Visit note: regional plant-protection service

The service treats terraced rice and hillside orchards that no tractor can reach. Its crews now walk the rows with knapsack sprayers and breathe the mist. It will tender for 200 electric crop-spraying drones a year, flown by remote control.

What they need:

- Each flight carries 10 litres (10 kg) of spray and lasts 0.18 hours, with the tank emptying on the way.
- It sprays a strip at least 4 m wide with the nozzles 1.5 m above the crop. The pilot sets the rate from the ground, anywhere from 0.3 to 1.8 L/min.
- It weighs no more than 22 kg with batteries and an empty tank.
- It runs on packs they already own: 22.2 V, 16 Ah, 240 A at most, 92 × 190 × 78 mm, 2 kg each. Two per flight is the limit, or their chargers fall behind.
- Packed for the road, it fits a covered trailer bay 2.6 m long, 0.9 m wide and 0.85 m high. One person readies it and packs it away without tools.
- Crews fill it on the ground from a 32 mm hose nozzle, with nothing taken off but a cap.
- It stands safely on a 15 degree slope, full or empty, and survives a hard landing of 3 g with a full tank.
- The pilot can see from the ground which way it points.
- Pesticide mist settles on everything, and crews rinse the machine with a gentle hose every evening.

The tender also asks that the tank can be replaced at a district workshop with ordinary hand tools.

We build it ourselves, as a light-metal machining and welding shop. We neither stock nor work carbon-fibre composite, and at this volume we can look after two simple moulds at most.

The designer's answer:

**What one flight demands**

At the limits the aircraft takes off at 22 + 10 = 32 kg and lands at 22 kg. Two packs in series give 44.4 V and 710 Wh. My own mass target is 19 kg dry, 29 kg full. The load cases are:

- Hover, full: 29 × 9.81 / 4 = 71 N per rotor.
- Full thrust: 135 N per rotor, or 126 N under the current cap set below; the parts are sized for 135 N.
- Landing at 3 g: 29 × 9.81 × 3 = 853 N, or 213 N per leg.

**Choices that fix the layout**

| Question | Taken | Alternative | Why it loses |
|---|---|---|---|
| Rotors | Four of 762 mm, 189 mm between tips | Six on the same circle with the same gap: 483 mm each | 40% less disc area takes 29% more power: about 790 Wh a flight at the mass limit, against 710 |
| Nozzles | Boom, outer nozzles hung from points 2,230 mm apart | One under each motor, 950 mm apart | With upright cones, 0.95 + 2 × 1.5 × tan 40° = 3.5 m strip, against 4.7 m from the boom |
| Packing | Arms fold down about a level pin | Arms fold sideways about an upright pin | Thrust would rock the joint within its play; folding down, it presses the joint shut |

The four-rotor energy at the limits comes from ideal hover power, T^1.5/√(2ρA), divided by 0.61 for losses. That is 4.3 kW full and 2.5 kW empty, so 3.4 kW × 0.18 h = 610 Wh. The price of four rotors is that losing one motor loses the aircraft. Nobody may be under it then, so before the first flight the flight controller is set to a GPS fence round the plot, to 6 m/s at most, and to 20 m at most above the take-off point. A fall of 40 m, to ground 20 m below that point, lasts √(2 × 40 / 9.81) = 2.9 s and carries it 6 × 2.9 = 17 m. Everyone stands at least 35 m outside the fence before the rotors start: about double, for wind, GPS error and the push of the other three rotors until they are cut.

The electronics lie in a 64 mm bay between two plates, with the packs on top. The tank hangs centrally below, so the balance holds as it empties.

**Lift**

Each rotor is driven directly by a bought 120 rpm/V outrunner. Loaded hover takes 2.45 N·m at 2,970 rpm, against 3.0 rated and 4.65 peak. Total draw is 3,700 W / 44.4 V = 83 A. Four rotors leaning 6° inward give 4 × 135 × cos 6° = 537 N, 1.9 times the full weight, or 1.8 times under the current cap set below. Two 6901 bearings and a shaft clip hold each rotor.

The speed controller sits in the milled motor mount, screwed to a cover that is also its heat sink.

**An arm that thrust locks**

The arm is 30 × 1.5 mm 7075 tube. At the socket's mouth it sees 135 N × 379 mm = 51 N·m, and with a section modulus of 912 mm³ that is 56 MPa. The rotor end rises 2.5 mm.

The 8 mm fold pin lies low. Thrust turns the socket's back against the root with 135 × 423 = 57 N·m. At about 40 mm above the pin that is 1.4 kN on two 9 mm cheeks. The same force puts about 7 MPa on the acetal bushes.

The latch therefore carries only the arm's weight, roughly 85 N at rest and three times that in a 3 g landing. Its hook is curved about its own pin, so that pull cannot open it. A thumb on the tail releases it. The arm swings down 83°, until its bumper meets the rubber on the skid. The blades fold back along the arm first.

**Body and legs**

Thrust also pushes each root's top inward: 135 N × 472 mm / 68 mm = 940 N. Four M4 screws in a 4 mm plate share it at 15 MPa of bearing pressure.

Skids stand 424 mm apart. In a 3 g landing each 18 × 1.5 mm top rail sees 213 N × 146 mm = 31 N·m, or 105 MPa. A 22 mm skid landing on its end feet sees 213 × 90 / 464 = 41 MPa. Short tubes welded through the frame keep bolts from crushing it.

**Ten litres, and getting them out**

Without its neck, the tank is 366 mm wide between leg faces 404 mm apart, and 240 mm deep, so it slides out sideways between legs 260 mm apart. Deep flutes in both faces act as baffles. They also hide four M5 screws, which pass through moulded tubes and never enter the liquid. A side neck with a 43 mm bore brings the filler out past the body. A float breather stops the fill. It is FKM like the tank gaskets, at a higher price: EPDM may swell in oil-based mixes, and a stuck float could let the tank overflow onto whoever fills it.

A 12 V diaphragm pump feeds six 0.27 L/min tips. At 5 bar they pass 6 × 0.27 × √(5/3) = 2.1 L/min. The pilot sets pump speed, and short bursts reach 0.25 L/min. Hollow cones need no aiming, so a nozzle may turn on its hose.

Both hoses from the Y fitting to the boom run about 95 mm above the ground. The right-hand one turns back behind the boom for that. Looped down from the fitting it would come under 20 mm, where a stone on a hillside could tear it and spray the crew.

**Pieces at 200 a year**

| Pieces | Material | Process | What it asks of the shape |
|---|---|---|---|
| Plates, walls, trays | Phenolic laminate, 2 to 4 mm | Routed | Flat outlines, round reliefs in square corners |
| Roots, sockets, latches, mounts, hangers | 6061-T6, anodised | Milled | Open pockets, cutter radii |
| Arm, boom and mast tubes | 7075-T6 | Sawn | Clamped or bonded ends, no welding |
| Landing frame | 6061-T6 tube | Coped, TIG welded, anodised | Vents in legs and rails |
| Tank | HDPE | Rotomoulded | 3 mm wall, large radii |
| Spout, spigot | HDPE | Turned, fused on | Our rotomoulding holds no thread |
| Arm bumper | Polyurethane | Pressed in a mould | Parts along its own plane |
| Pins; bushes | 303 stainless; acetal | Turned | Shoulders, so nuts cannot pinch the joint |
| Covers, pump bracket | 5052-H32 | Laser cut | Flat |
| Feet; tank gaskets | EPDM; FKM | Cut | Constant section |

The tank and the bumper take the two moulds.

**Wires through a folding joint**

Two power wires and a signal lead run in an 11 mm sleeve inside each arm, through a rubber grommet at each end. A bow in the bay gives the length that folding needs. Each arm has a 70 A fuse, and a 150 A fuse links the packs. Pulling a pack plug isolates everything.

Foam under the battery tray is squeezed from 3 to 2 mm round the hatch. Rubber bulkheads close the arm openings, and the floor has four drains.

**Building and servicing it**

1. Weld the frame and fit its rubbers.
2. Build the floor with roots and electronics, then pin on the finished arms.
3. Clamp the body to the frame from below.
4. Close walls and deck, then fit the latches.
5. Fit pump, tank, boom and hoses.
6. Add mast, packs and propellers.

To replace a tank, drain it, free the suction and feed hoses and take out four screws from below.

**Against the brief**

| Target | Verdict |
|---|---|
| 10 L | To be tested; the float should close at about 10.1 L |
| 0.18 h flight | To be tested with aged packs: mean 2,850 W × 0.18 h = 513 Wh, and 9 Wh for pump and electronics, leave 8% of the 568 Wh in an 80% discharge; if it falls short, mass must come off |
| 22 kg | Met by calculation: 15 kg aircraft + 2 × 2 kg packs = 19 kg |
| Two packs, 240 A | Met: each speed controller is capped at 54 A before the first run at full thrust. That makes 4 × 54 + 1 = 217 A, which leaves a tenth for error in its current reading and costs 1 − 0.9^(2/3) = 7% of full thrust. Uncapped, the motors alone take 4 × 60 = 240 A, and the pump's 45 W / 44.4 V goes about 1 A over. Still to be asked of the buyer: whether the packs have QS8 plugs and thermistor leads, as drawn |
| 4 m strip | To be tested; at least 2.23 + 2.52 = 4.7 m before downwash, as the outer nozzles also lean outward |
| 0.3 to 1.8 L/min | 0.25 to 2.1 by calculation; pump to be tested |
| Trailer bay | Met: 2.30 × 0.72 × 0.75 m |
| No tools, one person | No tools: met, with thumb latches, hand-folded blades, strapped packs. One person: to be tried, lifting 15 kg without packs, 2.3 m long |
| 32 mm filling nozzle | Met, 43 mm bore |
| 15° slope | Tipping met: even with the centre of gravity up at the deck, atan(212/560) = 21°. Sliding to be tested on wet ground: the feet need a friction of tan 15° = 0.27 |
| 3 g landing | To be tested; one skid touching first doubles the top rail's stress to 210 MPa, against about 240 at yield. The welds are softer: work them out before release, and thicken the tubes if they fail |
| Visible heading | To be tested at working distance, 35 m and more; sockets, motor mounts and covers are red in front and black at the rear |
| Mist and rinsing | To be tested |
| Tank replaced with hand tools | Met, four M5 screws |
| No carbon work, two moulds | Met; the only carbon is in bought propellers |

Weak spots, still open:

- Folded bumpers hang a few millimetres clear of the ground, so folding needs even ground. If the buyer's crews lack it, the legs must grow.
- The motors are vented, so they must never meet a jet; if the rinsing test harms them, they need sealed bearings.
- Oil-based mixes may swell the EPDM feet; if the buyer sprays them, the feet must be nitrile.
- There is no flow sensor, so a blocked tip goes unnoticed. Ask the buyer whether to add one.
- An arm with about 1.25 kg at its end bends at roughly 33 Hz. Hover runs at 40 to 50 Hz, so each start passes through resonance. The swing there must be worked out, and the spin-up set to suit.
- Low packs may not reach full thrust, so a landing voltage must be worked out and set in the flight controller.

design.py (build123d, millimetres) builds the pieces and their assembly, and ends with product, the parts list, where each made piece names the folder of its shop programs. Its other words: bodies: what moves as one, the first standing still; joins: how the copies of a body hold; joints: a tree, each at 0 in the pose drawn; stops: copies that meet at the end of a range; springs: their two ends; cables: drawn only; order: each copy with the way it comes from, and how far; show: about six seconds of the product at work; carries: the load of its use; yearly: how many are made in a year; spec: the ratings, loads, sizes and flows of such a product; drives: what moves each axis; tools: tool points with their payload; balances: it walks, flies, swims or balances. Part 1 of 4:

FILE: design.py
"""Crop-spraying quadcopter: 10 litre tank, four folding arms, six-nozzle boom."""

from functools import cache
from math import acos, atan2, cos, degrees, hypot, radians, sin, tan

from build123d import *


# ---------------------------------------------------------------- sizes
PITCH = {3: 0.5, 4: 0.7, 5: 0.8, 10: 1.0, 12: 1.75}
CLEAR = {3: 3.4, 4: 4.5, 5: 5.5}
BOLT_HOLE, LEAD_IN = 4.2, 0.5
SIGNS = [(-1, -1), (1, -1), (1, 1), (-1, 1)]

# Body
BODY_Z, BAY_H = 488, 64
PLATE_T = 4
FLOOR_Z = BODY_Z + PLATE_T
ROOF_Z = FLOOR_Z + BAY_H
DECK_Z = ROOF_Z + PLATE_T
PLATE_HALF, CORNER_R = 193, 243.5
WALL_T, WALL_Y, WALL_HALF = 2, 188, 156
TAB_X, TAB_L, TAB_PLAY, RELIEF_D = 95, 30, 0.2, 2.4
POST, POST_TAP = 10, 12
POST_Y = WALL_Y - POST / 2
SPACER_D, SPACER_NECK_D, SPACER_EDGE, SPACER_X, SPACER_Y = 10, 7, 0.3, 106, 85
HATCH_L, HATCH_W, HATCH_R = 166, 164, 20
HATCH_SEAL_W, HATCH_SEAL_T, TRAY_LIFT = 7, 3, 2
DRAIN_AT, DRAIN_D, FLOOR_NUT_HOLE, FLOOR_NUT_PRESS = (174, 30), 4, 6.4, 0.1
AZIMUTHS = (225, 315, 45, 135)  # front left, front right, rear right, rear left

# Folding hinge. The arm's own axes stand at the pivot: X along the tube, Z toward the rotor.
DIHEDRAL, FOLD, BACKSTOP = 6, 83, 90  # the fold ends with the springy guard on the skid's rubber sleeve; the root's toe lies behind that
PIVOT_R, PIVOT_Z = 262, 504
HINGE_W, LUG_W, FORK_W = 44, 26, 29.3
ROOT_BACK, LUG_R, CHANNEL_Z, CHANNEL_X, CHANNEL_R = -68, 10, -3, -16, 8.5
ROOT_SCREW_Y, ROOT_TOP_X, ROOT_BOTTOM_X, ROOT_TAP = 17.5, (-62, -48), (-62, -26), 11
ROOT_LOW, ROOT_HIGH = FLOOR_Z - PIVOT_Z, ROOF_Z - PIVOT_Z
ROOT_POCKET, ROOT_POCKET_DEPTH = (-40, 24, 32, 24, 6.5), 7.5  # centre x and z, length, height, corner radius
BULKHEAD_W, BULKHEAD_T, BULKHEAD_SLIT, COAX_HOLE, COAX_Z = 40, 2, 0.5, 2, 10
LOOM_D, LOOM_HOLE, LOOM_Z = 11, 11.5, 27
EAR_X, EAR_Z, EAR_R = -31, 64, 7
AERIAL_X, AERIAL_D, AERIAL_L = -25, 5, 24
STOP_X, BELLY_Z, TUBE_Z = -11, 13, 33
SOCKET_END, SOCKET_TOP, SOCKET_BEVEL, FORK_END, FORK_R = 44, 53, 3, 22, 4.2
LIP_X, LIP_Z, LIP_W, LIP_R = -4, 68, 16, 6.5
SOCKET_SEAT_D, SOCKET_CLAMP, SOCKET_CLAMP_D, SOCKET_LOCK_X = 30.05, (31, 12), 5, 14
JAW_RELIEF_X, JAW_RELIEF, JAW_RELIEF_TOP = 19, (12, 38), 28
SLIT, SOCKET_SAW_D, SOCKET_SAW_X, SAW_PAST = 1.5, 80, 35, 1.5
PIN_D, PIN_PLAY, PIN_HEAD_H, PIN_SHANK = 8, 0.02, 3, HINGE_W
# The bush's bore closes by its press when it goes in
BUSH_D, BUSH_PRESS, BUSH_PLAY, BUSH_L, BUSH_FLANGE_D, BUSH_FLANGE_T = 11, 0.08, 0.12, 12, 16, 1.5

# Latch, about its own pin
LATCH_W, LATCH_TOP, LATCH_TAIL, LATCH_NOSE, LATCH_OPEN = 25.6, 14, -28, 30, 21
LATCH_DECK = DECK_Z - PIVOT_Z - EAR_Z
LATCH_PIN_D, LATCH_PLAY, HOOK_PLAY, THROAT_R = 6, 0.05, 0.2, 4.3
HOOK_TIP, HOOK_THROAT = -8, 5.5  # degrees about the pin; the round of the throat comes down on the lip's edge and takes up the play
SPRING_X, SPRING_Y, SPRING_D, SPRING_WIRE, SPRING_COILS, SPRING_FREE = -17, 6, 9.5, 1, 8, 32.5
SPRING_SEAT_D, SPRING_SEAT_H, SPRING_TOP = 10.5, 1.5, 12
SPRING_L = SPRING_TOP - LATCH_DECK + SPRING_SEAT_H

# Arm and motor mount. The mount's origin is where the rotor axis crosses the tube's.
TUBE_D, TUBE_WALL, TUBE_SEAT_D, TUBE_START = 30, 1.5, 30.1, -6
CABLE_BORE, CABLE_WALL = 20, TUBE_START - STOP_X
BLADE_STRAP = (34, TUBE_D, 20)
MOTOR_X = 423
MOUNT_W, MOUNT_H, MOUNT_FRONT, MOUNT_BACK, MOUNT_R = 56, 34, 32, -83, 3
COLLAR_D, COLLAR_END, TUBE_STOP = 36, -135, -85
TUBE_L = MOTOR_X + TUBE_STOP - TUBE_START
CLAMP_H, CLAMP_Y, CLAMP_X, CLAMP_BLEND, SPOT_D = 14, 22.5, (-128, -111), 6.5, 8.4
RELIEF_X, RELIEF_W, RELIEF_Y = -103, 2, 5
MOUNT_LOCK_X, LOCK_PAD_X, LOCK_PAD_Y = -94, -101, -22
MOUNT_SAW_D, MOUNT_SAW_X = 50, -109
POCKET_BACK, POCKET_FRONT, POCKET_W, POCKET_TOP, POCKET_R = TUBE_STOP + CABLE_WALL, 27, 48, 13, 4.2
COVER_T, COVER_Y, COVER_X, BOSS_R = 1.5, 23.5, (-64, -34, 12), 4.4
LEAD_X, LEAD_SLOT = 22, (17, 7)
ESC_X, ESC_SIZE, ESC_SCREW_X = -26, (72, 35, 18), (-54, 2)
PHASE_Y, BULLET_X, BULLET_H = (-5, 0, 5), -50, 8

# Guard loop: x, z and diameter along its middle line
GUARD_X, GUARD_PAD_T, GUARD_SCREW_Z = COVER_X[1], 5, 7.5
EYE_D, EYE_L, EYE_FLANGE_D, EYE_FLANGE_T = 5, GUARD_PAD_T - 0.1, 8, 0.8
GUARD_LINE = [(GUARD_X, -20, 20), (GUARD_X, -38, 20), (-26, -67, 19), (5, -85, 17), (50, -80, 15), (79, -61, 12), (76, -32, 10), (56, -9, 8), (MOUNT_FRONT + 1.5, -3, 8)]

# Outrunner motor and propeller
MOTOR_D, MOTOR_H, BELL_TOP, BELL_LOW, MOTOR_BASE_D, MOTOR_BASE_H = 94, 43, 40, 9, 92, 8
MOTOR_PCD, PROP_PCD, PILOT_D, PILOT_H = 40, 28, 10, 8
STATOR_D, STATOR_Z, STATOR_H, SLOTS, POLES, AIR_GAP, MAGNET_T = 81, 12, 20, 36, 42, 0.5, 3
SHAFT_D, BEARING_D, BEARING_W, BEARING_Z = 12, 24, 6, (4, 26)  # bearing 6901
PROP_R, PROP_SEAT_D, HUB_W, HUB_H, HUB_SINK = 381, 42, 32, 15, 4
BLADE_PIN_X, BLADE_PIN_D, BLADE_ROOT_R, BLADE_ROOT_T, BLADE_PLAY, BLADE_FOLD = 26, 6, 12, 7, 0.05, 90
# radius, chord, thickness and blade angle
BLADE = [(44, 20, 6, 0), (62, 30, 7, 6), (85, 48, 7, 17), (115, 66, 6.5, 20), (155, 73, 5.5, 16.5), (210, 68, 4.5, 12.5), (280, 55, 3.5, 9.5), (335, 41, 2.5, 8), (368, 26, 1.8, 7), (PROP_R, 10, 1.2, 7)]
# The blade's upper and lower skin, in chords and thicknesses
FOIL = [[(0.42, 0), (0.3, 0.42), (0.05, 0.55), (-0.3, 0.33), (-0.56, 0)], [(-0.56, 0), (-0.3, -0.18), (0.05, -0.42), (0.3, -0.38), (0.42, 0)]]
PROP_HEADING = (0, 20, 25, -10)

# Landing frame
TRACK_X, LEG_Y, SKID_Z, TOP_TUBE_Z = 212, 140, 15, 497
FRAME_WALL, LEG_D, SKID_D, TOP_RAIL_D, RAIL_D = 1.5, 20, 22, 18, 14
SKID_HALF, TOP_TUBE_HALF, HORN, VENT_D, VENT_X, LEG_VENT = 270, 152, 6, 3, 150, 22
TOP_RAIL_Z, MID_RAIL_Z, LOW_RAIL_Z = BODY_Z - TOP_RAIL_D / 2, 286, 105
INSERT_D, INSERT_WALL, INSERT_L, INSERT_ROOM = 7, 1.2, 22, (10, 0.5)
SLEEVE_L, PLUG_T, PLUG_L, PLUG_GRIP = 80, 3, 12, 0.4
HANGER_X, HANGER_W, HANGER_H, HANGER_NOSE, HANGER_TAIL = 66, 14, 30, -22, 49
HANGER_SCREW_Y, TANK_SCREW_Y, HANGER_WINDOW_D = 16, 99, 12
LINER_T, LINER_SET = 2, 1.6
HANGER_SEAT_D = TOP_RAIL_D + 2 * LINER_SET

# Tank: its faces stand TANK_R off a core of these half lengths, half widths and heights
TANK_TOP, TANK_R, TANK_WALL = BODY_Z - HANGER_H, 14, 3
TANK_CORE = [(169, 106, TANK_TOP - TANK_R), (165, 104, 358), (34, 22, 276)]
SUMP_Z = TANK_CORE[-1][2] - TANK_R
BAFFLE_X, BAFFLE_W, BAFFLE_Y, BAFFLE_TOP, BAFFLE_R = 62, 50, 82, 432, 6
BOLT_TUBE_D, BOLT_TUBE_R, BOLT_TUBE_L = 9, 4, TANK_TOP - BAFFLE_TOP
TANK_FERRULE_D, TANK_FLANGE_D, TANK_FLANGE_T = 8.4, 22, 2
PANEL_Y, PANEL_Z = 111, (364, 429)
NECK_X, NECK_W, NECK_R, NECK_BLEND = 315, 70, 6, 5
NECK_SIDE = [(150, 376), (350, 441), (350, 445), (281, 445), (150, 414)]
NECK_Z = NECK_SIDE[2][1] + NECK_R
SPOUT_D, SPOUT_PITCH, SPOUT_L, SPOUT_PILOT, SPOUT_BORE = 56, 3, 17, 48, 43  # M56 x 3
SPIGOT_D, SPIGOT_PITCH, SPIGOT_L, SPIGOT_PILOT, SPIGOT_BORE = 40, 2, 13, 32, 25  # M40 x 2
SPIGOT_FLANGE = (44, 2)
SPOUT_TOP, SPIGOT_Z = NECK_Z + SPOUT_L, SUMP_Z - SPIGOT_L
BREATHER_X, BREATHER_D, BREATHER_DIP, BREATHER_PORT_D, BREATHER_PORT_Z = -120, 16, 12, 2.5, 3.5
GASKET_T, GASKET_SET = 2, 1.7
CAP_D, CAP_H, CAP_TOP_T, CAP_RELIEF, CAP_FLUTES, CAP_FLUTE_D, CAP_FLUTE_H, CAP_VENT_D = 68, 20, 3, 7, 12, 8, 15, 6
CUP_D, CUP_H, CUP_FLANGE_D, CUP_FLANGE_T, CUP_PORT_Z, CUP_FLAT = 31, 27, 37.4, 3, -17.5, 12.5
CUP_CHAMBER, CUP_WAY, STRAINER_D, STRAINER_T, STRAINER_PRESS = (24, 5), (10, 22), 28, 1, 0.08
PORT_D, PORT_PITCH, PORT_L, PORT_BORE = 13.157, 1.337, 7, 7.5  # G1/4
UNION_D, UNION_H, UNION_LIP_T, UNION_PLAY, UNION_RELIEF, UNION_FLUTE_H = 48, 18, 3, 0.5, 4.5, 12
CUP_Z = SPIGOT_Z - GASKET_SET

# Pump
PUMP_X, PUMP_Y, PUMP_Z, PUMP_CAN_D, PUMP_PORT_Z, PUMP_PORT_X = 10, 94, 158, 50, 119, 48
PUMP_FOOT_X, PUMP_FOOT_Z, PUMP_FOOT_Y, PUMP_FOOT_T, PAD_D, PAD_T = 40, (23, 74), 30.5, 9, 12, 3
PUMP_LEAD_D, LEAD_TIE_Z = 4, (435, 340)
BRACKET_W, BRACKET_T, BRACKET_Z, BRACKET_BOLT_X, BRACKET_SLOT = 104, 2, (173, 296), 38, (33, 206, 32, 7)
BRACKET_Y = LEG_Y - INSERT_L / 2

# Boom
BOOM_D, BOOM_WALL, BOOM_HALF, BOOM_Y, BOOM_Z = 16, 1, 1135, -117, 160
COUPLING_D, COUPLING_HALF, RING_T, FERRULE_L, FERRULE_DEPTH, STUB_D, STUB_L = 22, 42.5, 2.5, 40, 30, 12, 22
BOOM_START = COUPLING_HALF + RING_T + FERRULE_L - FERRULE_DEPTH
SADDLE_W, SADDLE_H, SADDLE_L, SADDLE_GAP, SADDLE_CAP_L, SADDLE_BOLT_Z = 16, 42, 16.5, 0.5, 14, 14
NOZZLE_X = (288, 684, 1115)
TEE_D, TEE_HALF, TEE_DROP, PUSH_IN, TIE_X = 12, 20, 16, 10, 13
TEE_Z = BOOM_Z - (BOOM_D + TEE_D) / 2
HOSE, FEED_HOSE = (8, 6), (12, 8)  # outside and bore
DROP_L, DROP_BEND, NOZZLE_D, NOZZLE_L, TIP_L = 22, 24, 14, 24, 12
TIP_THREAD, ORIFICE_D = 7, 0.8  # M10 x 1
INNER_SAG, OUTER_SAG = 64, 10
WYE_AT, WYE_TILT, WYE_HALF, WYE_PITCH = (62, -143, 128), 48, 20, 12

# Packs, mast and electronics
PACK_SIZE, PACK_R, TRAY_SIZE, TRAY_T, FOAM_T = (92, 190, 78), 14, (228, 200), 3, 3
TRAY_Z = DECK_Z + TRAY_LIFT
PACK_Z = TRAY_Z + TRAY_T + FOAM_T
STRAP_Y, STRAP_W, STRAP_T = 45, 25, 1.5
INLET_X, INLET_Y, INLET_SIZE, INLET_SCREW_X, INLET_POLE, INLET_H, PLUG_H = 40, -135, (27, 14), 18, 6, 5, 14
INLET_KEY, INLET_WALL, INLET_DEPTH, INLET_PIN_D, INLET_PIN_L = 4, 1.2, 13, 8, 11  # QS8
MAST_Y, MAST_D, MAST_WALL, MAST_TOP, MAST_SEAT_D = 150, 6, 1, 732, 6.1
DECK_LEAD_D, MAST_TIE_Z, GPS_HOLE = 3, (706, 620), (28, 160)
FOOT_D, FOOT_T, FOOT_BOSS_D, FOOT_H, FOOT_PCD = 30, 5, 12, 25, 22
HEAD_D, HEAD_T, HEAD_BOSS_D, HEAD_H, GPS_D, GPS_H = 36, 3, 10, 15, 56, 14
STANDOFF_H, TIER_H, BOARD_R = 12, 16, 4
POWER_BOARD, POWER_BOARD_T, POWER_HOLE = (124, 96), 2, (30, 20)
XT60_AT, XT60_PITCH, XT60_HOLE, XT60_H, FEED_AT, FEED_HOLE = (48, 38), 7.2, 4.5, 20, (16, -35), 5.5
TERMINAL_D, TERMINAL_H, LUG_T, LUG_L, LUG_D, LUG_SPLAY = 12, 9, 1.5, 24, 9, 25
FUSE_Y, FUSE_BASE, FUSE_COVER, FUSE_BOLT_X, FUSE_STUD_X, FUSE_STUD_H = -80, (68, 24, 4.5), (46, 24, 21), 29, 15, 14  # MIDI fuse link, studs 30 apart
MAIN_LEAD_D, MONITOR_Z, MONITOR_PLUG, SENSOR_PLUG = 7.5, 566, (12, 8, 16), (18, 7, 10)
AUX_AT, SENSE_AT = (-54, 12), (55, 0)
CONTROL_TRAY, DAMPER, DAMPER_AT, CONTROLLER = (72, 52), (12, 12, 4), (16, 11), (54, 38, 15)
REGULATOR_AT, REGULATOR, REGULATOR_SCREW = (-135, 32), (56, 30, 14), 20
DRIVER_X, DRIVER_BOARD, DRIVER_HOLE, DRIVER_T = 125, (64, 48), (27, 19), 1.6
DRIVER_IN, DRIVER_OUT, DRIVER_SIGNAL = (-12, 17), (12, 17), (-12, -18)
RECEIVER_Y, RECEIVER, GROMMET_AT, GROMMET_D = -152, (46, 26, 14), (170, 75), 14
BOARD_Z = FLOOR_Z + STANDOFF_H
TIER_Z = BOARD_Z + POWER_BOARD_T + TIER_H
CONTROLLER_Z = TIER_Z + WALL_T + DAMPER[2]

# ---------------------------------------------------------------- places and common features
UP, DOWN = (0, 0, 1), (0, 0, -1)
BASE = (Align.CENTER, Align.CENTER, Align.MIN)
HUNG = (Align.CENTER, Align.CENTER, Align.MAX)
HINGES = [Rot(0, 0, a) * Pos(PIVOT_R, 0, PIVOT_Z) for a in AZIMUTHS]
ARMS = [h * Rot(0, -DIHEDRAL, 0) for h in HINGES]
LATCHES = [h * Pos(EAR_X, 0, EAR_Z) for h in HINGES]
MOUNTS = [a * Pos(MOTOR_X, 0, TUBE_Z) for a in ARMS]
MOTORS = [m * Pos(0, 0, MOUNT_H / 2) for m in MOUNTS]
ROTORS = [m * Rot(0, 0, h - a) for m, h, a in zip(MOTORS, PROP_HEADING, AZIMUTHS)]
PUMP = Pos(PUMP_X, PUMP_Y, PUMP_Z)
WYE = Pos(WYE_AT) * Rot(0, WYE_TILT, 0)


def facing(point, way):
    """The place at a point whose Z runs along a direction."""
    return Location(Plane(point, z_dir=way))


def spot(place, *point):
    return tuple(round(v, 3) for v in (place * Pos(*point)).position)


def aim(place, *way):
    return tuple(round(v, 5) for v in (place * Pos(*way)).position - place.position)


def four(x, y):
    return [(i * x, j * y) for i, j in SIGNS]


def circle_of(diameter, count, start=0):
    return [polar(diameter / 2, start + 360 * k / count) for k in range(count)]


def polar(radius, angle):
    return radius * cos(radians(angle)), radius * sin(radians(angle))


def at_corners(points):
    """Points of a hinge's plan, at all four corners of the body."""
    return [spot(h, x, y, 0)[:2] for h in HINGES for x, y in points]


def outline(corners):
    """A face from corners (x, y) or (x, y, radius)."""
    with BuildSketch(mode=Mode.PRIVATE) as sketch:
        with BuildLine():
            Polyline([c[:2] for c in corners], close=True)
        make_face()
        for c in corners:
            if len(c) == 3:
                fillet(sketch.vertices().sort_by_distance((c[0], c[1], 0))[0], c[2])
    face = sketch.sketch.face()
    return face if face.normal_at().Z > 0 else -face


def turned(corners, mode=Mode.ADD):
    """Revolves a half section of (radius, z) about Z."""
    revolve(Plane.XZ * outline(corners), Axis.Z, mode=mode)


def rod(point, way, diameter, length, mode=Mode.ADD):
    with Locations(facing(point, way)):
        Cylinder(diameter / 2, length, align=BASE, mode=mode)


def hole(point, way, diameter, depth):
    rod(point, way, diameter, depth, Mode.SUBTRACT)


def tapped(point, way, size, depth):
    """A blind thread, drilled three pitches deeper."""
    hole(point, way, size, depth)
    hole(point, way, size - PITCH[size], depth + 3 * PITCH[size])


def block(x, y, z, mode=Mode.ADD):
    """A box between two values on each axis."""
    with Locations((sum(x) / 2, sum(y) / 2, sum(z) / 2)):
        Box(abs(x[1] - x[0]), abs(y[1] - y[0]), abs(z[1] - z[0]), mode=mode)


def both(width):
    return -width / 2, width / 2


def ring(outside, bore, height):
    with BuildPart() as part:
        Cylinder(outside / 2, height, align=BASE)
        Cylinder(bore / 2, height, align=BASE, mode=Mode.SUBTRACT)
    return part.part


# ---------------------------------------------------------------- body
ROOT_TOP_HOLES = [(x, y) for x in ROOT_TOP_X for y in both(2 * ROOT_SCREW_Y)]
ROOT_BOTTOM_HOLES = [(x, y) for x in ROOT_BOTTOM_X for y in both(2 * ROOT_SCREW_Y)]
POST_HOLES = circle_of(2 * POST_Y, 4, -90)
SPACER_HOLES = four(SPACER_X, SPACER_Y)
HANGER_HOLES = four(HANGER_X, LEG_Y - HANGER_SCREW_Y) + four(HANGER_X, LEG_Y + HANGER_SCREW_Y)
TANK_HOLES = four(HANGER_X, TANK_SCREW_Y)
DRIVER_HOLES = [(DRIVER_X + x, y) for x, y in four(*DRIVER_HOLE)]
REGULATOR_HOLES = [(REGULATOR_AT[0] + x, y) for x, y in four(REGULATOR_SCREW, REGULATOR_AT[1])]
FUSE_HOLES = [(x, FUSE_Y) for x in both(2 * FUSE_BOLT_X)]
FLOOR_M3_HOLES = four(*POWER_HOLE) + DRIVER_HOLES + REGULATOR_HOLES
INLET_HOLES = [(x + dx, INLET_Y) for x in both(2 * INLET_X) for dx in both(2 * INLET_SCREW_X)]
FOOT_HOLES = circle_of(FOOT_PCD, 3, -90)
MAST_HOLES = [(x, MAST_Y + y) for x, y in FOOT_HOLES]
SPRING_SEATS = at_corners([(EAR_X + SPRING_X, y) for y in both(2 * SPRING_Y)])
AERIAL_HOLES = at_corners([(AERIAL_X, 0)])
DECK_GROMMETS = [(0, INLET_Y), GPS_HOLE]
BOTTOM_PLATE_HOLES = {
    CLEAR[3]: FLOOR_M3_HOLES,
    DRAIN_D: four(*DRAIN_AT),
    CLEAR[4]: at_corners(ROOT_BOTTOM_HOLES) + POST_HOLES + SPACER_HOLES + FUSE_HOLES,
    CLEAR[5]: AERIAL_HOLES,
    FLOOR_NUT_HOLE: HANGER_HOLES,
    GROMMET_D: [GROMMET_AT],
}
TOP_PLATE_HOLES = {
    CLEAR[3]: INLET_HOLES + MAST_HOLES,
    CLEAR[4]: at_corners(ROOT_TOP_HOLES) + POST_HOLES,
    SPACER_NECK_D + 0.3: SPACER_HOLES,
    GROMMET_D: DECK_GROMMETS,
}


def keyed_section(grow=0):
    """The section of a QS8 connector, whose two cut corners let it mate one way only."""
    x, y, key = INLET_SIZE[0] / 2 + grow, INLET_SIZE[1] / 2 + grow, INLET_KEY + grow * (1 - tan(radians(22.5)))
    return outline([(-x, -y, 1.5 + grow), (x - key, -y, 1.5 + grow), (x, key - y, 1.5 + grow), (x, y - key, 1.5 + grow), (x - key, y, 1.5 + grow), (-x, y, 1.5 + grow)])


def body_plate(holes):
    """The eight-sided plate with slots for the wall tabs."""
    with BuildSketch() as plan:
        Rectangle(2 * PLATE_HALF, 2 * PLATE_HALF)
        Rectangle(2 * CORNER_R, 2 * CORNER_R, rotation=45, mode=Mode.INTERSECT)
        fillet(plan.vertices(), 4)
        with PolarLocations(WALL_Y + WALL_T / 2, 4):
            with Locations((0, -TAB_X), (0, TAB_X)):
                SlotCenterToCenter(TAB_L + 2 * TAB_PLAY, WALL_T + TAB_PLAY, rotation=90, mode=Mode.SUBTRACT)
        for diameter, points in holes.items():
            with Locations(points):
                Circle(diameter / 2, mode=Mode.SUBTRACT)
    return plan.sketch


def make_bottom_plate():
    with BuildPart() as part:
        extrude(body_plate(BOTTOM_PLATE_HOLES), PLATE_T)
    return part.part


def make_top_plate():
    ear = (2 * EAR_R + 2 * TAB_PLAY, (HINGE_W - LUG_W) / 2 + 2 * TAB_PLAY)
    with BuildPart() as part:
        extrude(body_plate(TOP_PLATE_HOLES), PLATE_T)
        with BuildSketch():
            RectangleRounded(HATCH_L, HATCH_W, HATCH_R)
            with Locations((-INLET_X, INLET_Y), (INLET_X, INLET_Y)):
                add(keyed_section(TAB_PLAY))
            with PolarLocations(PIVOT_R + EAR_X, 4, 45):
                with Locations((0, -ROOT_SCREW_Y), (0, ROOT_SCREW_Y)):
                    Rectangle(*ear)
                    with GridLocations(ear[0] - 1, ear[1] - 1, 2, 2):
                        Circle(RELIEF_D / 2)
        extrude(amount=PLATE_T, mode=Mode.SUBTRACT)
        for x, y in SPRING_SEATS:
            hole((x, y, PLATE_T), DOWN, SPRING_SEAT_D, SPRING_SEAT_H)
    return part.part


def make_side_wall():
    with BuildPart() as part:
        with BuildSketch():
            Rectangle(2 * WALL_HALF, BAY_H)
            with Locations(four(TAB_X - TAB_L / 2 - RELIEF_D / 2, BAY_H / 2) + four(TAB_X + TAB_L / 2 + RELIEF_D / 2, BAY_H / 2)):
                Circle(RELIEF_D / 2, mode=Mode.SUBTRACT)
            with Locations((-TAB_X, 0), (TAB_X, 0)):
                Rectangle(TAB_L, BAY_H + 2 * PLATE_T)
            Circle(CLEAR[4] / 2, mode=Mode.SUBTRACT)
        extrude(amount=WALL_T)
    return part.part


def make_wall_post():
    with BuildPart() as part:
        Box(POST, POST, BAY_H, align=BASE)
        tapped((0, 0, 0), UP, 4, POST_TAP)
        tapped((0, 0, BAY_H), DOWN, 4, POST_TAP)
        hole((POST / 2, 0, BAY_H / 2), (-1, 0, 0), 4, POST)
    return part.part


SPACER_L = TRAY_Z - FLOOR_Z


def make_spacer():
    """Its shoulder carries the deck, and its neck the tray, which sets the squeeze of the hatch seal."""
    r, neck, edge = SPACER_D / 2, SPACER_NECK_D / 2, SPACER_EDGE
    with BuildPart() as part:
        turned([(0, 0), (r - edge, 0), (r, edge), (r, BAY_H), (neck, BAY_H), (neck, SPACER_L - edge), (neck - edge, SPACER_L), (0, SPACER_L)])
        tapped((0, 0, 0), UP, 4, POST_TAP)
        tapped((0, 0, SPACER_L), DOWN, 4, POST_TAP)
    return part.part


def make_hatch_seal():
    """Closed-cell foam round the hatch, inside the tray's strap slots."""
    with BuildPart() as part:
        with BuildSketch():
            RectangleRounded(HATCH_L + 2 * HATCH_SEAL_W, HATCH_W + 2 * HATCH_SEAL_W, HATCH_R + HATCH_SEAL_W)
            RectangleRounded(HATCH_L, HATCH_W, HATCH_R, mode=Mode.SUBTRACT)
        extrude(amount=HATCH_SEAL_T)
    return part.part


def make_floor_nut():
    """Its knurled shank is pressed into the floor from above, so that its screw draws it home."""
    shank = (FLOOR_NUT_HOLE + FLOOR_NUT_PRESS) / 2
    with BuildPart() as part:
        turned([(2, -1.5), (shank, -1.5), (shank, 0), (4.4, 0), (4.4, 2), (2, 2)])
    return part.part


def make_battery_tray():
    with BuildPart() as part:
        with BuildSketch():
            RectangleRounded(*TRAY_SIZE, 10)
            with Locations(SPACER_HOLES):
                Circle(CLEAR[4] / 2, mode=Mode.SUBTRACT)
            with Locations(four(PACK_SIZE[0] + 1.5, STRAP_Y)):
                SlotCenterToCenter(STRAP_W + 1, 3, rotation=90, mode=Mode.SUBTRACT)
        extrude(amount=TRAY_T)
    return part.part


def make_battery_pad():
    with BuildPart() as part:
        with BuildSketch():
            RectangleRounded(2 * PACK_SIZE[0] - 8, PACK_SIZE[1] - 8, 8)
        extrude(amount=FOAM_T)
    return part.part


def make_controller_tray():
    with BuildPart() as part:
        with BuildSketch():
            RectangleRounded(*CONTROL_TRAY, 5)
            with Locations(four(*POWER_HOLE)):
                Circle(CLEAR[3] / 2, mode=Mode.SUBTRACT)
        extrude(amount=WALL_T)
    return part.part


def make_damper():
    with BuildPart() as part:
        with BuildSketch():
            RectangleRounded(*DAMPER[:2], 2)
        extrude(amount=DAMPER[2])
    return part.part


# ---------------------------------------------------------------- folding hinge
def stop_face(z):
    """Where the root's front lies at a height: it leans in by the dihedral, square to the arm."""
    return STOP_X / cos(radians(DIHEDRAL)) - z * tan(radians(DIHEDRAL)), z


def make_hinge_root():
    hang = radians(BACKSTOP - DIHEDRAL)
    toe = [((BELLY_Z - z * cos(hang)) / sin(hang), z) for z in (ROOT_LOW, -1)]  # meets the socket's belly at the backstop
    with BuildPart() as part:
        # Two cheeks with the ears for the latch
        with BuildSketch(Plane.XZ):
            add(outline([(ROOT_BACK, ROOT_LOW), stop_face(ROOT_LOW), stop_face(ROOT_HIGH), (ROOT_BACK, ROOT_HIGH)]))
            with Locations((EAR_X, ROOT_HIGH)):
                SlotCenterToCenter(2 * (EAR_Z - ROOT_HIGH), 2 * EAR_R, rotation=90)
        extrude(amount=HINGE_W / 2, both=True)
        for side in (-1, 1):
            with BuildSketch(Plane.XZ.offset(side * HINGE_W / 2)):
                with Locations(ROOT_POCKET[:2]):
                    RectangleRounded(*ROOT_POCKET[2:])
            extrude(amount=-side * ROOT_POCKET_DEPTH, mode=Mode.SUBTRACT)
        # The cable channel, and the lug with its toe
        block((ROOT_BACK, 0), both(LUG_W), (LUG_R, EAR_Z + EAR_R), Mode.SUBTRACT)
        with BuildSketch(Plane.XY.offset(CHANNEL_Z)):
            add(outline([(ROOT_BACK, -LUG_W / 2), (CHANNEL_X, -LUG_W / 2, CHANNEL_R), (CHANNEL_X, LUG_W / 2, CHANNEL_R), (ROOT_BACK, LUG_W / 2)]))
        extrude(amount=LUG_R - CHANNEL_Z, mode=Mode.SUBTRACT)
        with BuildSketch(Plane.XZ):
            add(outline([(CHANNEL_X, ROOT_LOW), *toe, (5.5, LUG_R, 6), (CHANNEL_X, LUG_R)]))
        extrude(amount=LUG_W / 2, both=True)
        hole((0, -LUG_W / 2, 0), (0, 1, 0), BUSH_D, LUG_W)
        hole((EAR_X, -HINGE_W / 2, EAR_Z), (0, 1, 0), LATCH_PIN_D, HINGE_W)
        hole((AERIAL_X, 0, ROOT_LOW), UP, AERIAL_D, CHANNEL_Z - ROOT_LOW)
        for x, y in ROOT_TOP_HOLES:
            tapped((x, y, ROOT_HIGH), DOWN, 4, ROOT_TAP)
        for x, y in ROOT_BOTTOM_HOLES:
            tapped((x, y, ROOT_LOW), UP, 4, ROOT_TAP)
    return part.part


def make_bulkhead():
    """Shuts a root's channel off from the bay, and guides the loom; the slit lets the loom in from above."""
    with BuildPart() as part:
        with BuildSketch():
            with Locations((0, ROOT_LOW + BAY_H / 2)):
                Rectangle(BULKHEAD_W, BAY_H)
            with Locations((0, LOOM_Z)):
                Circle(LOOM_HOLE / 2, mode=Mode.SUBTRACT)
                Rectangle(BULKHEAD_SLIT, BAY_H, align=(Align.CENTER, Align.MIN), mode=Mode.SUBTRACT)
            with Locations((0, COAX_Z)):
                Circle(COAX_HOLE / 2, mode=Mode.SUBTRACT)
        extrude(amount=BULKHEAD_T)
    return part.part


# The latch pin in the arm's side view, and the radius about it that lip and hook share
LATCH_PIN_AT = polar(hypot(EAR_X, EAR_Z), degrees(atan2(EAR_Z, EAR_X)) - DIHEDRAL)
LIP_SWING = LIP_X - LATCH_PIN_AT[0]
SOCKET_SAW_Z = TUBE_Z - TUBE_D / 2 + SAW_PAST - SOCKET_SAW_D / 2


def make_arm_socket():
    # The gusset's underside is tangent to the round of the fork
    touch = atan2(BELLY_Z, SOCKET_END) - acos(LUG_R / hypot(SOCKET_END, BELLY_Z))
    with BuildPart() as part:
        with BuildSketch(Plane.XZ):
            add(outline([(-LUG_R, 0), (LUG_R * cos(touch), LUG_R * sin(touch)), (SOCKET_END, BELLY_Z), (SOCKET_END, SOCKET_TOP), (STOP_X, SOCKET_TOP), (STOP_X, BELLY_Z)]))
            Circle(LUG_R)
        extrude(amount=HINGE_W / 2, both=True)
        chamfer(part.edges().filter_by(Axis.X).group_by(Axis.Z)[-1], SOCKET_BEVEL)
        # The lip that the latch hooks over
        with BuildSketch(Plane.XZ) as lip:
            add(outline([(STOP_X, SOCKET_TOP - 1), (0, SOCKET_TOP - 1), (0, LIP_Z), (STOP_X, LIP_Z, 1)]))
            with Locations(LATCH_PIN_AT):
                Circle(LIP_SWING, mode=Mode.INTERSECT)
            add(outline([(STOP_X, SOCKET_TOP - 1), (SOCKET_END, SOCKET_TOP - 1), (SOCKET_END, SOCKET_TOP), (STOP_X, SOCKET_TOP)]))
            fillet(lip.vertices().sort_by_distance((LIP_X, SOCKET_TOP, 0))[0], LIP_R)
        extrude(amount=LIP_W / 2, both=True)
        # Fork, tube seat and cable way
        with BuildSketch(Plane.XY.offset(BELLY_Z)):
            with Locations((0, 0)):
                RectangleRounded(2 * FORK_END, FORK_W, FORK_R)
        extrude(amount=-BELLY_Z - LUG_R, mode=Mode.SUBTRACT)
        hole((SOCKET_END, 0, TUBE_Z), (-1, 0, 0), SOCKET_SEAT_D, SOCKET_END - TUBE_START)
        hole((SOCKET_END, 0, TUBE_Z), (-1, 0, 0), CABLE_BORE, SOCKET_END - STOP_X)
        lead_in((SOCKET_END, 0, TUBE_Z), (-1, 0, 0), SOCKET_SEAT_D)
        # The slit ends in a relief across the fork's roof, which frees the clamp's jaws from the fork
        with BuildSketch(Plane.XY.offset(JAW_RELIEF_TOP)):
            with Locations((JAW_RELIEF_X, 0)):
                RectangleRounded(*JAW_RELIEF, FORK_R)
        extrude(amount=-JAW_RELIEF_TOP - LUG_R, mode=Mode.SUBTRACT)
        # Clamp slit, clamp screw, lock screw and pivot
        with BuildSketch(Plane.XZ):
            with Locations((SOCKET_SAW_X + SOCKET_SAW_D / 2, SOCKET_SAW_Z)):
                SlotCenterToCenter(SOCKET_SAW_D, SOCKET_SAW_D)
        extrude(amount=SLIT / 2, both=True, mode=Mode.SUBTRACT)
        hole((SOCKET_CLAMP[0], 0, SOCKET_CLAMP[1]), (0, 1, 0), CLEAR[SOCKET_CLAMP_D], HINGE_W / 2)
        hole((SOCKET_CLAMP[0], 0, SOCKET_CLAMP[1]), (0, -1, 0), SOCKET_CLAMP_D, HINGE_W / 2)
        hole((SOCKET_LOCK_X, 0, TUBE_Z), (0, -1, 0), 4, HINGE_W / 2)
        hole((0, -HINGE_W / 2, 0), (0, 1, 0), PIN_D, HINGE_W)
    return part.part


def lead_in(point, way, diameter):
    with Locations(facing(point, way)):
        Cone(diameter / 2 + LEAD_IN, diameter / 2, LEAD_IN, align=BASE, mode=Mode.SUBTRACT)


# A shoulder pin by its diameter: thread, thread length, relief diameter and width, head diameter, and across flats
PINS = {8: (5, 9, 3.9, 1.6, 12, 10), 6: (4, 7.5, 3, 1.6, 10, 8)}


def shoulder_pin(diameter):
    """Its shoulder ends flush with the cheek and takes the washer, so that the locknut cannot pinch the joint."""
    size, length, relief, relief_w, head, flats = PINS[diameter]
    r, tip = (diameter - PIN_PLAY) / 2, -PIN_SHANK - length
    with BuildPart() as part:
        turned([
            (0, PIN_HEAD_H), (head / 2 - 0.5, PIN_HEAD_H), (head / 2, PIN_HEAD_H - 0.5), (head / 2, 0), (r, 0), (r, 0.3 - PIN_SHANK), (r - 0.3, -PIN_SHANK),
            (relief / 2, -PIN_SHANK), (relief / 2, -PIN_SHANK - relief_w), (size / 2, -PIN_SHANK - relief_w), (size / 2, tip + 0.6), (size / 2 - 0.6, tip), (0, tip),
        ])
        for side in (-1, 1):
            block(both(head), (side * flats / 2, side * head), (0, PIN_HEAD_H), Mode.SUBTRACT)
    return part.part


def make_pivot_pin():
    return shoulder_pin(PIN_D)


def make_latch_pin():
    return shoulder_pin(LATCH_PIN_D)


BUSH_SECTION = [
    ((PIN_D + BUSH_PLAY) / 2, BUSH_FLANGE_T), (BUSH_FLANGE_D / 2, BUSH_FLANGE_T), (BUSH_FLANGE_D / 2, 0), ((BUSH_D + BUSH_PRESS) / 2, 0),
    ((BUSH_D + BUSH_PRESS) / 2, 1 - BUSH_L), ((BUSH_D + BUSH_PRESS) / 2 - 0.4, -BUSH_L), ((PIN_D + BUSH_PLAY) / 2, -BUSH_L),
]


def make_pivot_bush():
    with BuildPart() as part:
        turned(BUSH_SECTION)
    return part.part


def make_latch():
    """A rocker: the thumb presses its tail, and its hook lifts off the socket's lip. The hook is curved about the pin, so the arm's weight cannot turn it."""
    reach = LIP_SWING + HOOK_PLAY
    tip, top, throat, heel = polar(reach, HOOK_TIP), polar(reach, HOOK_THROAT), polar(reach - THROAT_R, HOOK_THROAT), polar(reach - 2 * THROAT_R, HOOK_THROAT)
    tail_z = (LATCH_DECK - LATCH_TAIL * sin(radians(LATCH_OPEN))) / cos(radians(LATCH_OPEN))  # meets the deck when open
    with BuildPart() as part:
        with BuildSketch(Plane.XZ):
            add(outline([
                (LATCH_TAIL, tail_z), (-10, tail_z, 4.5), (-4, LATCH_DECK + 1.8, 4), (6, LATCH_DECK), (heel[0], LATCH_DECK, 2), heel,
                top, tip, (tip[0] + 1.5, tip[1]), (LATCH_NOSE, 6.5), (LATCH_NOSE, LATCH_TOP, 3), (LATCH_TAIL, LATCH_TOP, 3),
            ]))
            with BuildLine():
                ThreePointArc(tip, polar(reach, 0), top)
                Polyline(top, throat, tip)
            make_face(mode=Mode.SUBTRACT)
            with Locations(throat):
                Circle(THROAT_R, mode=Mode.SUBTRACT)
            Circle((LATCH_PIN_D + LATCH_PLAY) / 2, mode=Mode.SUBTRACT)
        extrude(amount=LATCH_W / 2, both=True)
        for y in both(2 * SPRING_Y):
            hole((SPRING_X, y, SPRING_TOP), DOWN, SPRING_SEAT_D, SPRING_TOP)
    return part.part


def make_latch_spring():
    return ring(SPRING_D, SPRING_D - 2 * SPRING_WIRE, SPRING_L)


# ---------------------------------------------------------------- arm
def tube(diameter, wall, start, end):
    """A length of tube along X."""
    rod((start, 0, 0), (1, 0, 0), diameter, end - start)
    hole((start, 0, 0), (1, 0, 0), diameter - 2 * wall, end - start)


TUBE_LOCK_X = (SOCKET_LOCK_X - TUBE_START, MOTOR_X + MOUNT_LOCK_X - TUBE_START)


def make_arm_tube():
    with BuildPart() as part:
        tube(TUBE_D, TUBE_WALL, 0, TUBE_L)
        # A short lock screw enters one wall at each end, and leaves the bore free for the loom
        for x in TUBE_LOCK_X:
            hole((x, 0, 0), (0, -1, 0), BOLT_HOLE, TUBE_D)
    return part.part


def make_blade_strap():
    """Lies wound on its arm in flight; for transport it ties the folded blades to the arm, so that the rotor cannot turn."""
    return ring(*BLADE_STRAP)


MOTOR_HOLES, PROP_HOLES = circle_of(MOTOR_PCD, 4, 45), circle_of(PROP_PCD, 4, 45)
COVER_HOLES = [(x, y) for x in COVER_X for y in both(2 * COVER_Y)]
COVER_TAP = 10
MOUNT_SAW_Y = TUBE_D / 2 - SAW_PAST + MOUNT_SAW_D / 2


def make_motor_mount():
    with BuildPart() as part:
        with BuildSketch(Plane.XY.offset(-MOUNT_H / 2)):
            add(outline([(MOUNT_BACK, -MOUNT_W / 2), (MOUNT_FRONT, -MOUNT_W / 2, MOUNT_R), (MOUNT_FRONT, MOUNT_W / 2, MOUNT_R), (MOUNT_BACK, MOUNT_W / 2)]))
        extrude(amount=MOUNT_H)
        # The collar with its clamp lug
        with BuildSketch(Plane.YZ.offset(COLLAR_END)) as collar:
            Circle(COLLAR_D / 2)
            Rectangle(MOUNT_W / 2, CLAMP_H, align=(Align.MIN, Align.CENTER))
            fillet(collar.vertices().filter_by(lambda v: 0 < v.X < COLLAR_D / 2), CLAMP_BLEND)
            Rectangle(MOUNT_W, MOUNT_H, mode=Mode.INTERSECT)
        extrude(amount=MOUNT_BACK - COLLAR_END)
        # A pad for the lock screw's thread
        with BuildSketch(Plane.YZ.offset(LOCK_PAD_X)) as pad:
            Circle(COLLAR_D / 2)
            Rectangle(-LOCK_PAD_Y, CLAMP_H, align=(Align.MAX, Align.CENTER))
            fillet(pad.vertices().filter_by(lambda v: -COLLAR_D / 2 < v.X < 0), CLAMP_BLEND)
            Rectangle(MOUNT_W, MOUNT_H, mode=Mode.INTERSECT)
        extrude(amount=MOUNT_BACK - LOCK_PAD_X)
        hole((COLLAR_END, 0, 0), (1, 0, 0), TUBE_SEAT_D, TUBE_STOP - COLLAR_END)
        hole((COLLAR_END, 0, 0), (1, 0, 0), CABLE_BORE, POCKET_BACK - COLLAR_END)
        lead_in((COLLAR_END, 0, 0), (1, 0, 0), TUBE_SEAT_D)
        block((RELIEF_X, RELIEF_X + RELIEF_W), (RELIEF_Y, MOUNT_W), both(MOUNT_W), Mode.SUBTRACT)
        with BuildSketch():
            with Locations((MOUNT_SAW_X - MOUNT_SAW_D / 2, MOUNT_SAW_Y)):
                SlotCenterToCenter(MOUNT_SAW_D, MOUNT_SAW_D)
        extrude(amount=SLIT / 2, both=True, mode=Mode.SUBTRACT)
        for x in CLAMP_X:
            hole((x, CLAMP_Y, CLAMP_H / 2), UP, SPOT_D, MOUNT_H)
            hole((x, CLAMP_Y, 0), UP, CLEAR[4], MOUNT_H)
            hole((x, CLAMP_Y, 0), DOWN, 4, MOUNT_H)
        hole((MOUNT_LOCK_X, 0, 0), (0, -1, 0), 4, MOUNT_W / 2)
        # The speed controller's pocket, with bosses for the cover screws
        with BuildSketch(Plane.XY.offset(POCKET_TOP)) as pocket:
            with Locations(((POCKET_BACK + POCKET_FRONT) / 2, 0)):
                Rectangle(POCKET_FRONT - POCKET_BACK, POCKET_W)
            with Locations(COVER_HOLES):
                Circle(BOSS_R, mode=Mode.SUBTRACT)
            fillet(pocket.vertices().filter_by(lambda v: abs(abs(v.Y) - POCKET_W / 2) < 0.01), POCKET_R)
        extrude(amount=-MOUNT_H, mode=Mode.SUBTRACT)
        with BuildSketch(Plane.XY.offset(POCKET_TOP)):
            with Locations((LEAD_X, 0)):
                SlotOverall(*LEAD_SLOT, rotation=90)
            with Locations(MOTOR_HOLES):
                Circle(CLEAR[4] / 2)
        extrude(amount=MOUNT_H, mode=Mode.SUBTRACT)
        for x, y in COVER_HOLES:
            tapped((x, y, -MOUNT_H / 2), UP, 3, COVER_TAP)
        hole((MOUNT_FRONT, 0, GUARD_SCREW_Z), (-1, 0, 0), 3, MOUNT_FRONT - POCKET_FRONT)
    return part.part


def make_mount_cover():
    """Shuts the mount, and is the speed controller's heat sink."""
    with BuildPart() as part:
        with BuildSketch():
            with Locations(((MOUNT_BACK + MOUNT_FRONT) / 2, 0)):
                RectangleRounded(MOUNT_FRONT - MOUNT_BACK, MOUNT_W, MOUNT_R)
            with Locations(COVER_HOLES + [(x, 0) for x in ESC_SCREW_X]):
                Circle(CLEAR[3] / 2, mode=Mode.SUBTRACT)
        extrude(amount=COVER_T)
    return part.part


COVER_Z = -MOUNT_H / 2 - COVER_T


def make_guard():
    """A bumper of hard polyurethane, 75 Shore D, under the motor mount: it stops a falling arm on the skid, short of the backstop."""
    line = Spline([(x, 0, z) for x, z, _ in GUARD_LINE], tangents=[DOWN, (-1, 0, 0)])
    marks = [0] + [line.param_at_point((x, 0, z)) for x, z, _ in GUARD_LINE[1:-1]] + [1]
    sections = []
    for k in range(25):
        t = k / 24
        i = max(i for i in range(len(marks) - 1) if marks[i] <= t)
        diameter = GUARD_LINE[i][2] + (GUARD_LINE[i + 1][2] - GUARD_LINE[i][2]) * (t - marks[i]) / (marks[i + 1] - marks[i])
        sections.append(Face(Wire.make_circle(diameter / 2, Plane(line @ t, x_dir=(0, 1, 0), z_dir=line % t))))
    with BuildPart() as part:
        loft(sections)
        # A foot under the cover and a pad on the mount's nose
        with BuildSketch(Plane.XY.offset(COVER_Z)):
            with Locations((GUARD_X, 0)):
                RectangleRounded(24, MOUNT_W, 6)
            with Locations((GUARD_X, -COVER_Y), (GUARD_X, COVER_Y)):
                Circle(EYE_D / 2, mode=Mode.SUBTRACT)
        extrude(amount=-GUARD_PAD_T)
        with BuildSketch(Plane.YZ.offset(MOUNT_FRONT)):
            with Locations((0, 2)):
                SlotOverall(23, 12, rotation=90)
            with Locations((0, GUARD_SCREW_Z)):
                Circle(EYE_D / 2, mode=Mode.SUBTRACT)
        extrude(amount=GUARD_PAD_T)
    return part.part


def make_guard_ferrule():
    """Lets a screw come tight on metal, with the guard's pad nipped under its flange."""
    with BuildPart() as part:
        top = EYE_L + EYE_FLANGE_T
        turned([(CLEAR[3] / 2, 0), (EYE_D / 2, 0), (EYE_D / 2, EYE_L), (EYE_FLANGE_D / 2, EYE_L), (EYE_FLANGE_D / 2, top), (CLEAR[3] / 2, top)])
    return part.part


def make_speed_controller():
    with BuildPart() as part:
        with Locations((ESC_X, 0, 0)):
            Box(*ESC_SIZE, align=BASE)
        fillet(part.edges().filter_by(Axis.X).group_by(Axis.Z)[-1], 3)
        for x in ESC_SCREW_X:
            hole((x, 0, 0), UP, 3, 6)
        # Sockets for the bullet plugs of the motor's leads
        block((ESC_X - ESC_SIZE[0] / 2, BULLET_X), both(18), (ESC_SIZE[2], ESC_SIZE[2] + BULLET_H))
        for y in PHASE_Y:
            hole((BULLET_X, y, ESC_SIZE[2] + BULLET_H / 2), (-1, 0, 0), 4, 9)
    return part.part


def make_motor_stator():
    """The base with its bearing tube, and the stack of laminations."""
    with BuildPart() as part:
        turned([(BEARING_D / 2, 0), (MOTOR_BASE_D / 2 - 3, 0), (MOTOR_BASE_D / 2, 3), (MOTOR_BASE_D / 2, MOTOR_BASE_H), (25, MOTOR_BASE_H), (25, 9), (16, 9),
                (16, 19), (26, 19), (26, 25), (16, 25), (16, BEARING_Z[1] + BEARING_W), (BEARING_D / 2, BEARING_Z[1] + BEARING_W), (BEARING_D / 2, BEARING_Z[1]),
                (10.5, BEARING_Z[1]), (10.5, BEARING_Z[0] + BEARING_W), (BEARING_D / 2, BEARING_Z[0] + BEARING_W)])
        with BuildSketch(Plane.XY.offset(STATOR_Z)):
            with PolarLocations(34, SLOTS):
                Rectangle(12, 2.4)
            with PolarLocations(STATOR_D / 2 - 0.6, SLOTS):
                Rectangle(1, 5.4)
            Circle(29.5)
            Circle(26, mode=Mode.SUBTRACT)
        extrude(amount=STATOR_H)
        with PolarLocations(36, 12, 15):
            Box(10, 11, MOTOR_BASE_H, align=BASE, mode=Mode.SUBTRACT)
        for x, y in MOTOR_HOLES:
            hole((x, y, 0), UP, 4, 8)
    return part.part


def make_motor_winding():
    with BuildPart() as part:
        with Locations((0, 0, STATOR_Z + STATOR_H / 2)):
            with PolarLocations(34.7, SLOTS):
                Box(9, 4.8, STATOR_H + 5)
                Box(9, 2.4, STATOR_H, mode=Mode.SUBTRACT)
        turned([(29.6, STATOR_Z - 2.8), (31, STATOR_Z - 2.8), (31, STATOR_Z - 1), (29.6, STATOR_Z - 1)])
    return part.part


MAGNET_R = STATOR_D / 2 + AIR_GAP
CLIP_T, CLIP_GROOVE = 1.2, 10  # DIN 6799

def make_motor_rotor():
    """The vented bell with its shaft and the propeller's pilot."""
    top = BEARING_Z[1] + BEARING_W
    with BuildPart() as part:
        turned([(0, 1), (SHAFT_D / 2, 1), (SHAFT_D / 2, BEARING_Z[0] - CLIP_T - 0.05), (CLIP_GROOVE / 2, BEARING_Z[0] - CLIP_T - 0.05), (CLIP_GROOVE / 2, BEARING_Z[0]), (SHAFT_D / 2, BEARING_Z[0]),
                (SHAFT_D / 2, top), (7.5, top), (7.5, top + 1), (19, top + 1), (22, BELL_TOP - 3), (MAGNET_R + 1, BELL_TOP - 4), (MAGNET_R + MAGNET_T, BELL_TOP - 6), (MAGNET_R + MAGNET_T, BELL_LOW),
                (MOTOR_D / 2, BELL_LOW), (MOTOR_D / 2, BELL_TOP - 5), (MOTOR_D / 2 - 5, BELL_TOP - 1), (PROP_SEAT_D / 2, BELL_TOP), (PROP_SEAT_D / 2, MOTOR_H),
                (PILOT_D / 2, MOTOR_H), (PILOT_D / 2, MOTOR_H + PILOT_H - LEAD_IN), (PILOT_D / 2 - LEAD_IN, MOTOR_H + PILOT_H), (0, MOTOR_H + PILOT_H)])
        with BuildSketch(Plane.XY.offset(BELL_TOP)):
            with PolarLocations(36, 12):
                RectangleRounded(8, 12, 2)
        extrude(amount=-5, mode=Mode.SUBTRACT)
        for x, y in PROP_HOLES:
            hole((x, y, MOTOR_H), DOWN, 4, 9.5)
    return part.part


def make_motor_magnets():
    with BuildPart() as part:
        turned([(MAGNET_R, STATOR_Z), (MAGNET_R + MAGNET_T, STATOR_Z), (MAGNET_R + MAGNET_T, STATOR_Z + STATOR_H), (MAGNET_R, STATOR_Z + STATOR_H)])
        with Locations((0, 0, STATOR_Z)):
            with PolarLocations(MAGNET_R, POLES):
                Box(2 * MAGNET_T - 1, 1, STATOR_H, align=BASE, mode=Mode.SUBTRACT)
    return part.part


def make_bearing_inner():
    return ring(15.8, SHAFT_D, BEARING_W)


def make_bearing_outer():
    with BuildPart() as part:
        turned([(10.1, 0), (BEARING_D / 2, 0), (BEARING_D / 2, BEARING_W), (10.1, BEARING_W), (10.1, BEARING_W - 0.3), (7.95, BEARING_W - 0.3), (7.95, 0.3), (10.1, 0.3)])
    return part.part


def make_shaft_clip():
    with BuildPart() as part:
        Cylinder(10, CLIP_T, align=BASE)
        Cylinder(CLIP_GROOVE / 2, CLIP_T, align=BASE, mode=Mode.SUBTRACT)
        block((0, 10), both(8.3), (0, CLIP_T), Mode.SUBTRACT)
    return part.part


def make_propeller_hub():
    """A fork at each end grips a blade's root, so that the blade folds by hand and stays where it is put."""
    with BuildPart() as part:
        with BuildSketch():
            SlotCenterToCenter(2 * BLADE_PIN_X, HUB_W)
        extrude(amount=HUB_H)
        chamfer(part.faces().sort_by(Axis.Z)[-1].edges(), 1)
        for side in (-1, 1):
            block((side * (BLADE_PIN_X - BLADE_ROOT_R - BLADE_PLAY), side * PROP_R), both(HUB_W), [HUB_H / 2 + z for z in both(BLADE_ROOT_T + BLADE_PLAY)], Mode.SUBTRACT)
            rod((side * BLADE_PIN_X, 0, 0), UP, BLADE_PIN_D, HUB_H)
            rod((side * BLADE_PIN_X, 0, HUB_H), UP, 10, 2)
            with BuildSketch(Plane.XY.offset(HUB_H + 2)):
                with Locations((side * BLADE_PIN_X, 0)):
                    RegularPolygon(2, 6, major_radius=False)
            extrude(amount=-3, mode=Mode.SUBTRACT)
        hole((0, 0, 0), UP, PILOT_D + 0.05, PILOT_H + 1)
        for x, y in PROP_HOLES:
            hole((x, y, 0), UP, BOLT_HOLE, HUB_H)
            hole((x, y, HUB_H), DOWN, 7.4, HUB_SINK)
    return part.part


def propeller_blade(hand):
    """A twisted blade with a flat root, about the hub's origin; hand is 1 for anticlockwise seen from above."""
    sections = []
    for radius, chord, thick, angle in BLADE:
        c, s = cos(radians(angle)), sin(radians(angle))
        skins = [[Vector(radius, hand * (u * chord * c - v * thick * s), HUB_H / 2 + u * chord * s + v * thick * c) for u, v in skin] for skin in FOIL]
        sections.append(Face(Wire([Edge.make_spline(skin, parameters=list(range(len(skin)))) for skin in skins])))
    with BuildPart() as part:
        loft(sections)
        with BuildSketch(Plane.XY.offset(HUB_H / 2)):
            with Locations((BLADE_PIN_X, 0)):
                Circle(BLADE_ROOT_R)
                Rectangle(BLADE[0][0] - BLADE_PIN_X, 2 * BLADE_ROOT_R, align=(Align.MIN, Align.CENTER))
                Circle((BLADE_PIN_D + BLADE_PLAY) / 2, mode=Mode.SUBTRACT)
        extrude(amount=BLADE_ROOT_T / 2, both=True)
    return part.part


def make_blade_cw():
    return propeller_blade(-1)


def make_blade_ccw():
    return propeller_blade(1)


# ---------------------------------------------------------------- landing frame
LEG_L = TOP_TUBE_Z - SKID_Z
LEG_HOLES = [BOOM_Z - SKID_Z + z for z in both(2 * SADDLE_BOLT_Z)]
PUMP_RAIL_HOLES = [PUMP_X + x for x in both(2 * BRACKET_BOLT_X)]
RAIL_HORN = {TOP_RAIL_D: HORN, RAIL_D: HORN + 2}


def leg(inserts=()):
    """An upright coped to the skid and the top tube, with a vent for welding and anodising."""
    with BuildPart() as part:
        tube(LEG_D, FRAME_WALL, HORN, LEG_L - HORN)
        for x in (0, LEG_L):
            hole((x, 0, -LEG_D), UP, SKID_D, 2 * LEG_D)
        hole((LEG_VENT, 0, 0), UP, VENT_D, LEG_D)
        for x in inserts:
            hole((x, 0, -LEG_D), UP, INSERT_D, 2 * LEG_D)
    return part.part


def make_front_leg():
    return leg(LEG_HOLES)


def make_rear_leg():
    return leg()


def make_bolt_insert():
    """Welded through a tube, so that a bolt cannot crush it."""
    with BuildPart() as part:
        tube(INSERT_D, INSERT_WALL, -INSERT_L / 2, INSERT_L / 2)
    return part.part


def rail(diameter, inserts=()):
    """A cross tube coped to two legs, with a vent for welding."""
    with BuildPart() as part:
        tube(diameter, FRAME_WALL, RAIL_HORN[diameter] - TRACK_X, TRACK_X - RAIL_HORN[diameter])
        for x in both(2 * TRACK_X):
            hole((x, 0, -diameter), UP, LEG_D, 2 * diameter)
        hole((VENT_X, 0, 0), DOWN, VENT_D, diameter)
        for x in inserts:
            hole((x, -diameter, 0), (0, 1, 0), INSERT_D, 2 * diameter)
    return part.part


def make_top_rail():
    return rail(TOP_RAIL_D)


def make_cross_rail():
    return rail(RAIL_D)


def make_pump_rail():
    return rail(RAIL_D, PUMP_RAIL_HOLES)


def make_skid():
    with BuildPart() as part:
        tube(SKID_D, FRAME_WALL, -SKID_HALF, SKID_HALF)
    return part.part


def make_top_tube():
    with BuildPart() as part:
        tube(SKID_D, FRAME_WALL, -TOP_TUBE_HALF, TOP_TUBE_HALF)
    return part.part


def make_skid_sleeve():
    with BuildPart() as part:
        tube(2 * SKID_Z, SKID_Z - SKID_D / 2, -SLEEVE_L / 2, SLEEVE_L / 2)
    return part.part


def make_half_sleeve():
    """The middle foot lies between two legs, so it is glued on in halves after welding."""
    with BuildPart() as part:
        tube(2 * SKID_Z, SKID_Z - SKID_D / 2, -SLEEVE_L / 2, SLEEVE_L / 2)
        split(bisect_by=Plane.XY)
    return part.part


def end_plug(diameter, wall):
    """A soft plug whose ribs grip the bore of a tube."""
    bore = diameter / 2 - wall
    ribs = [p for z in (-3, -6, -9) for p in ((bore - 0.3, z), (bore + PLUG_GRIP, z), (bore - 0.3, z - 2))]
    with BuildPart() as part:
        turned([(0, PLUG_T), (diameter / 2, PLUG_T, 2), (diameter / 2, 0), (bore - 0.3, 0), *ribs, (bore - 0.8, -PLUG_L), (bore - 3, -PLUG_L), (bore - 3, 0), (0, 0)])
    return part.part


def make_tube_plug():
    return end_plug(SKID_D, FRAME_WALL)


HANGER_TAP, HANGER_TANK_X = 14, LEG_Y - TANK_SCREW_Y
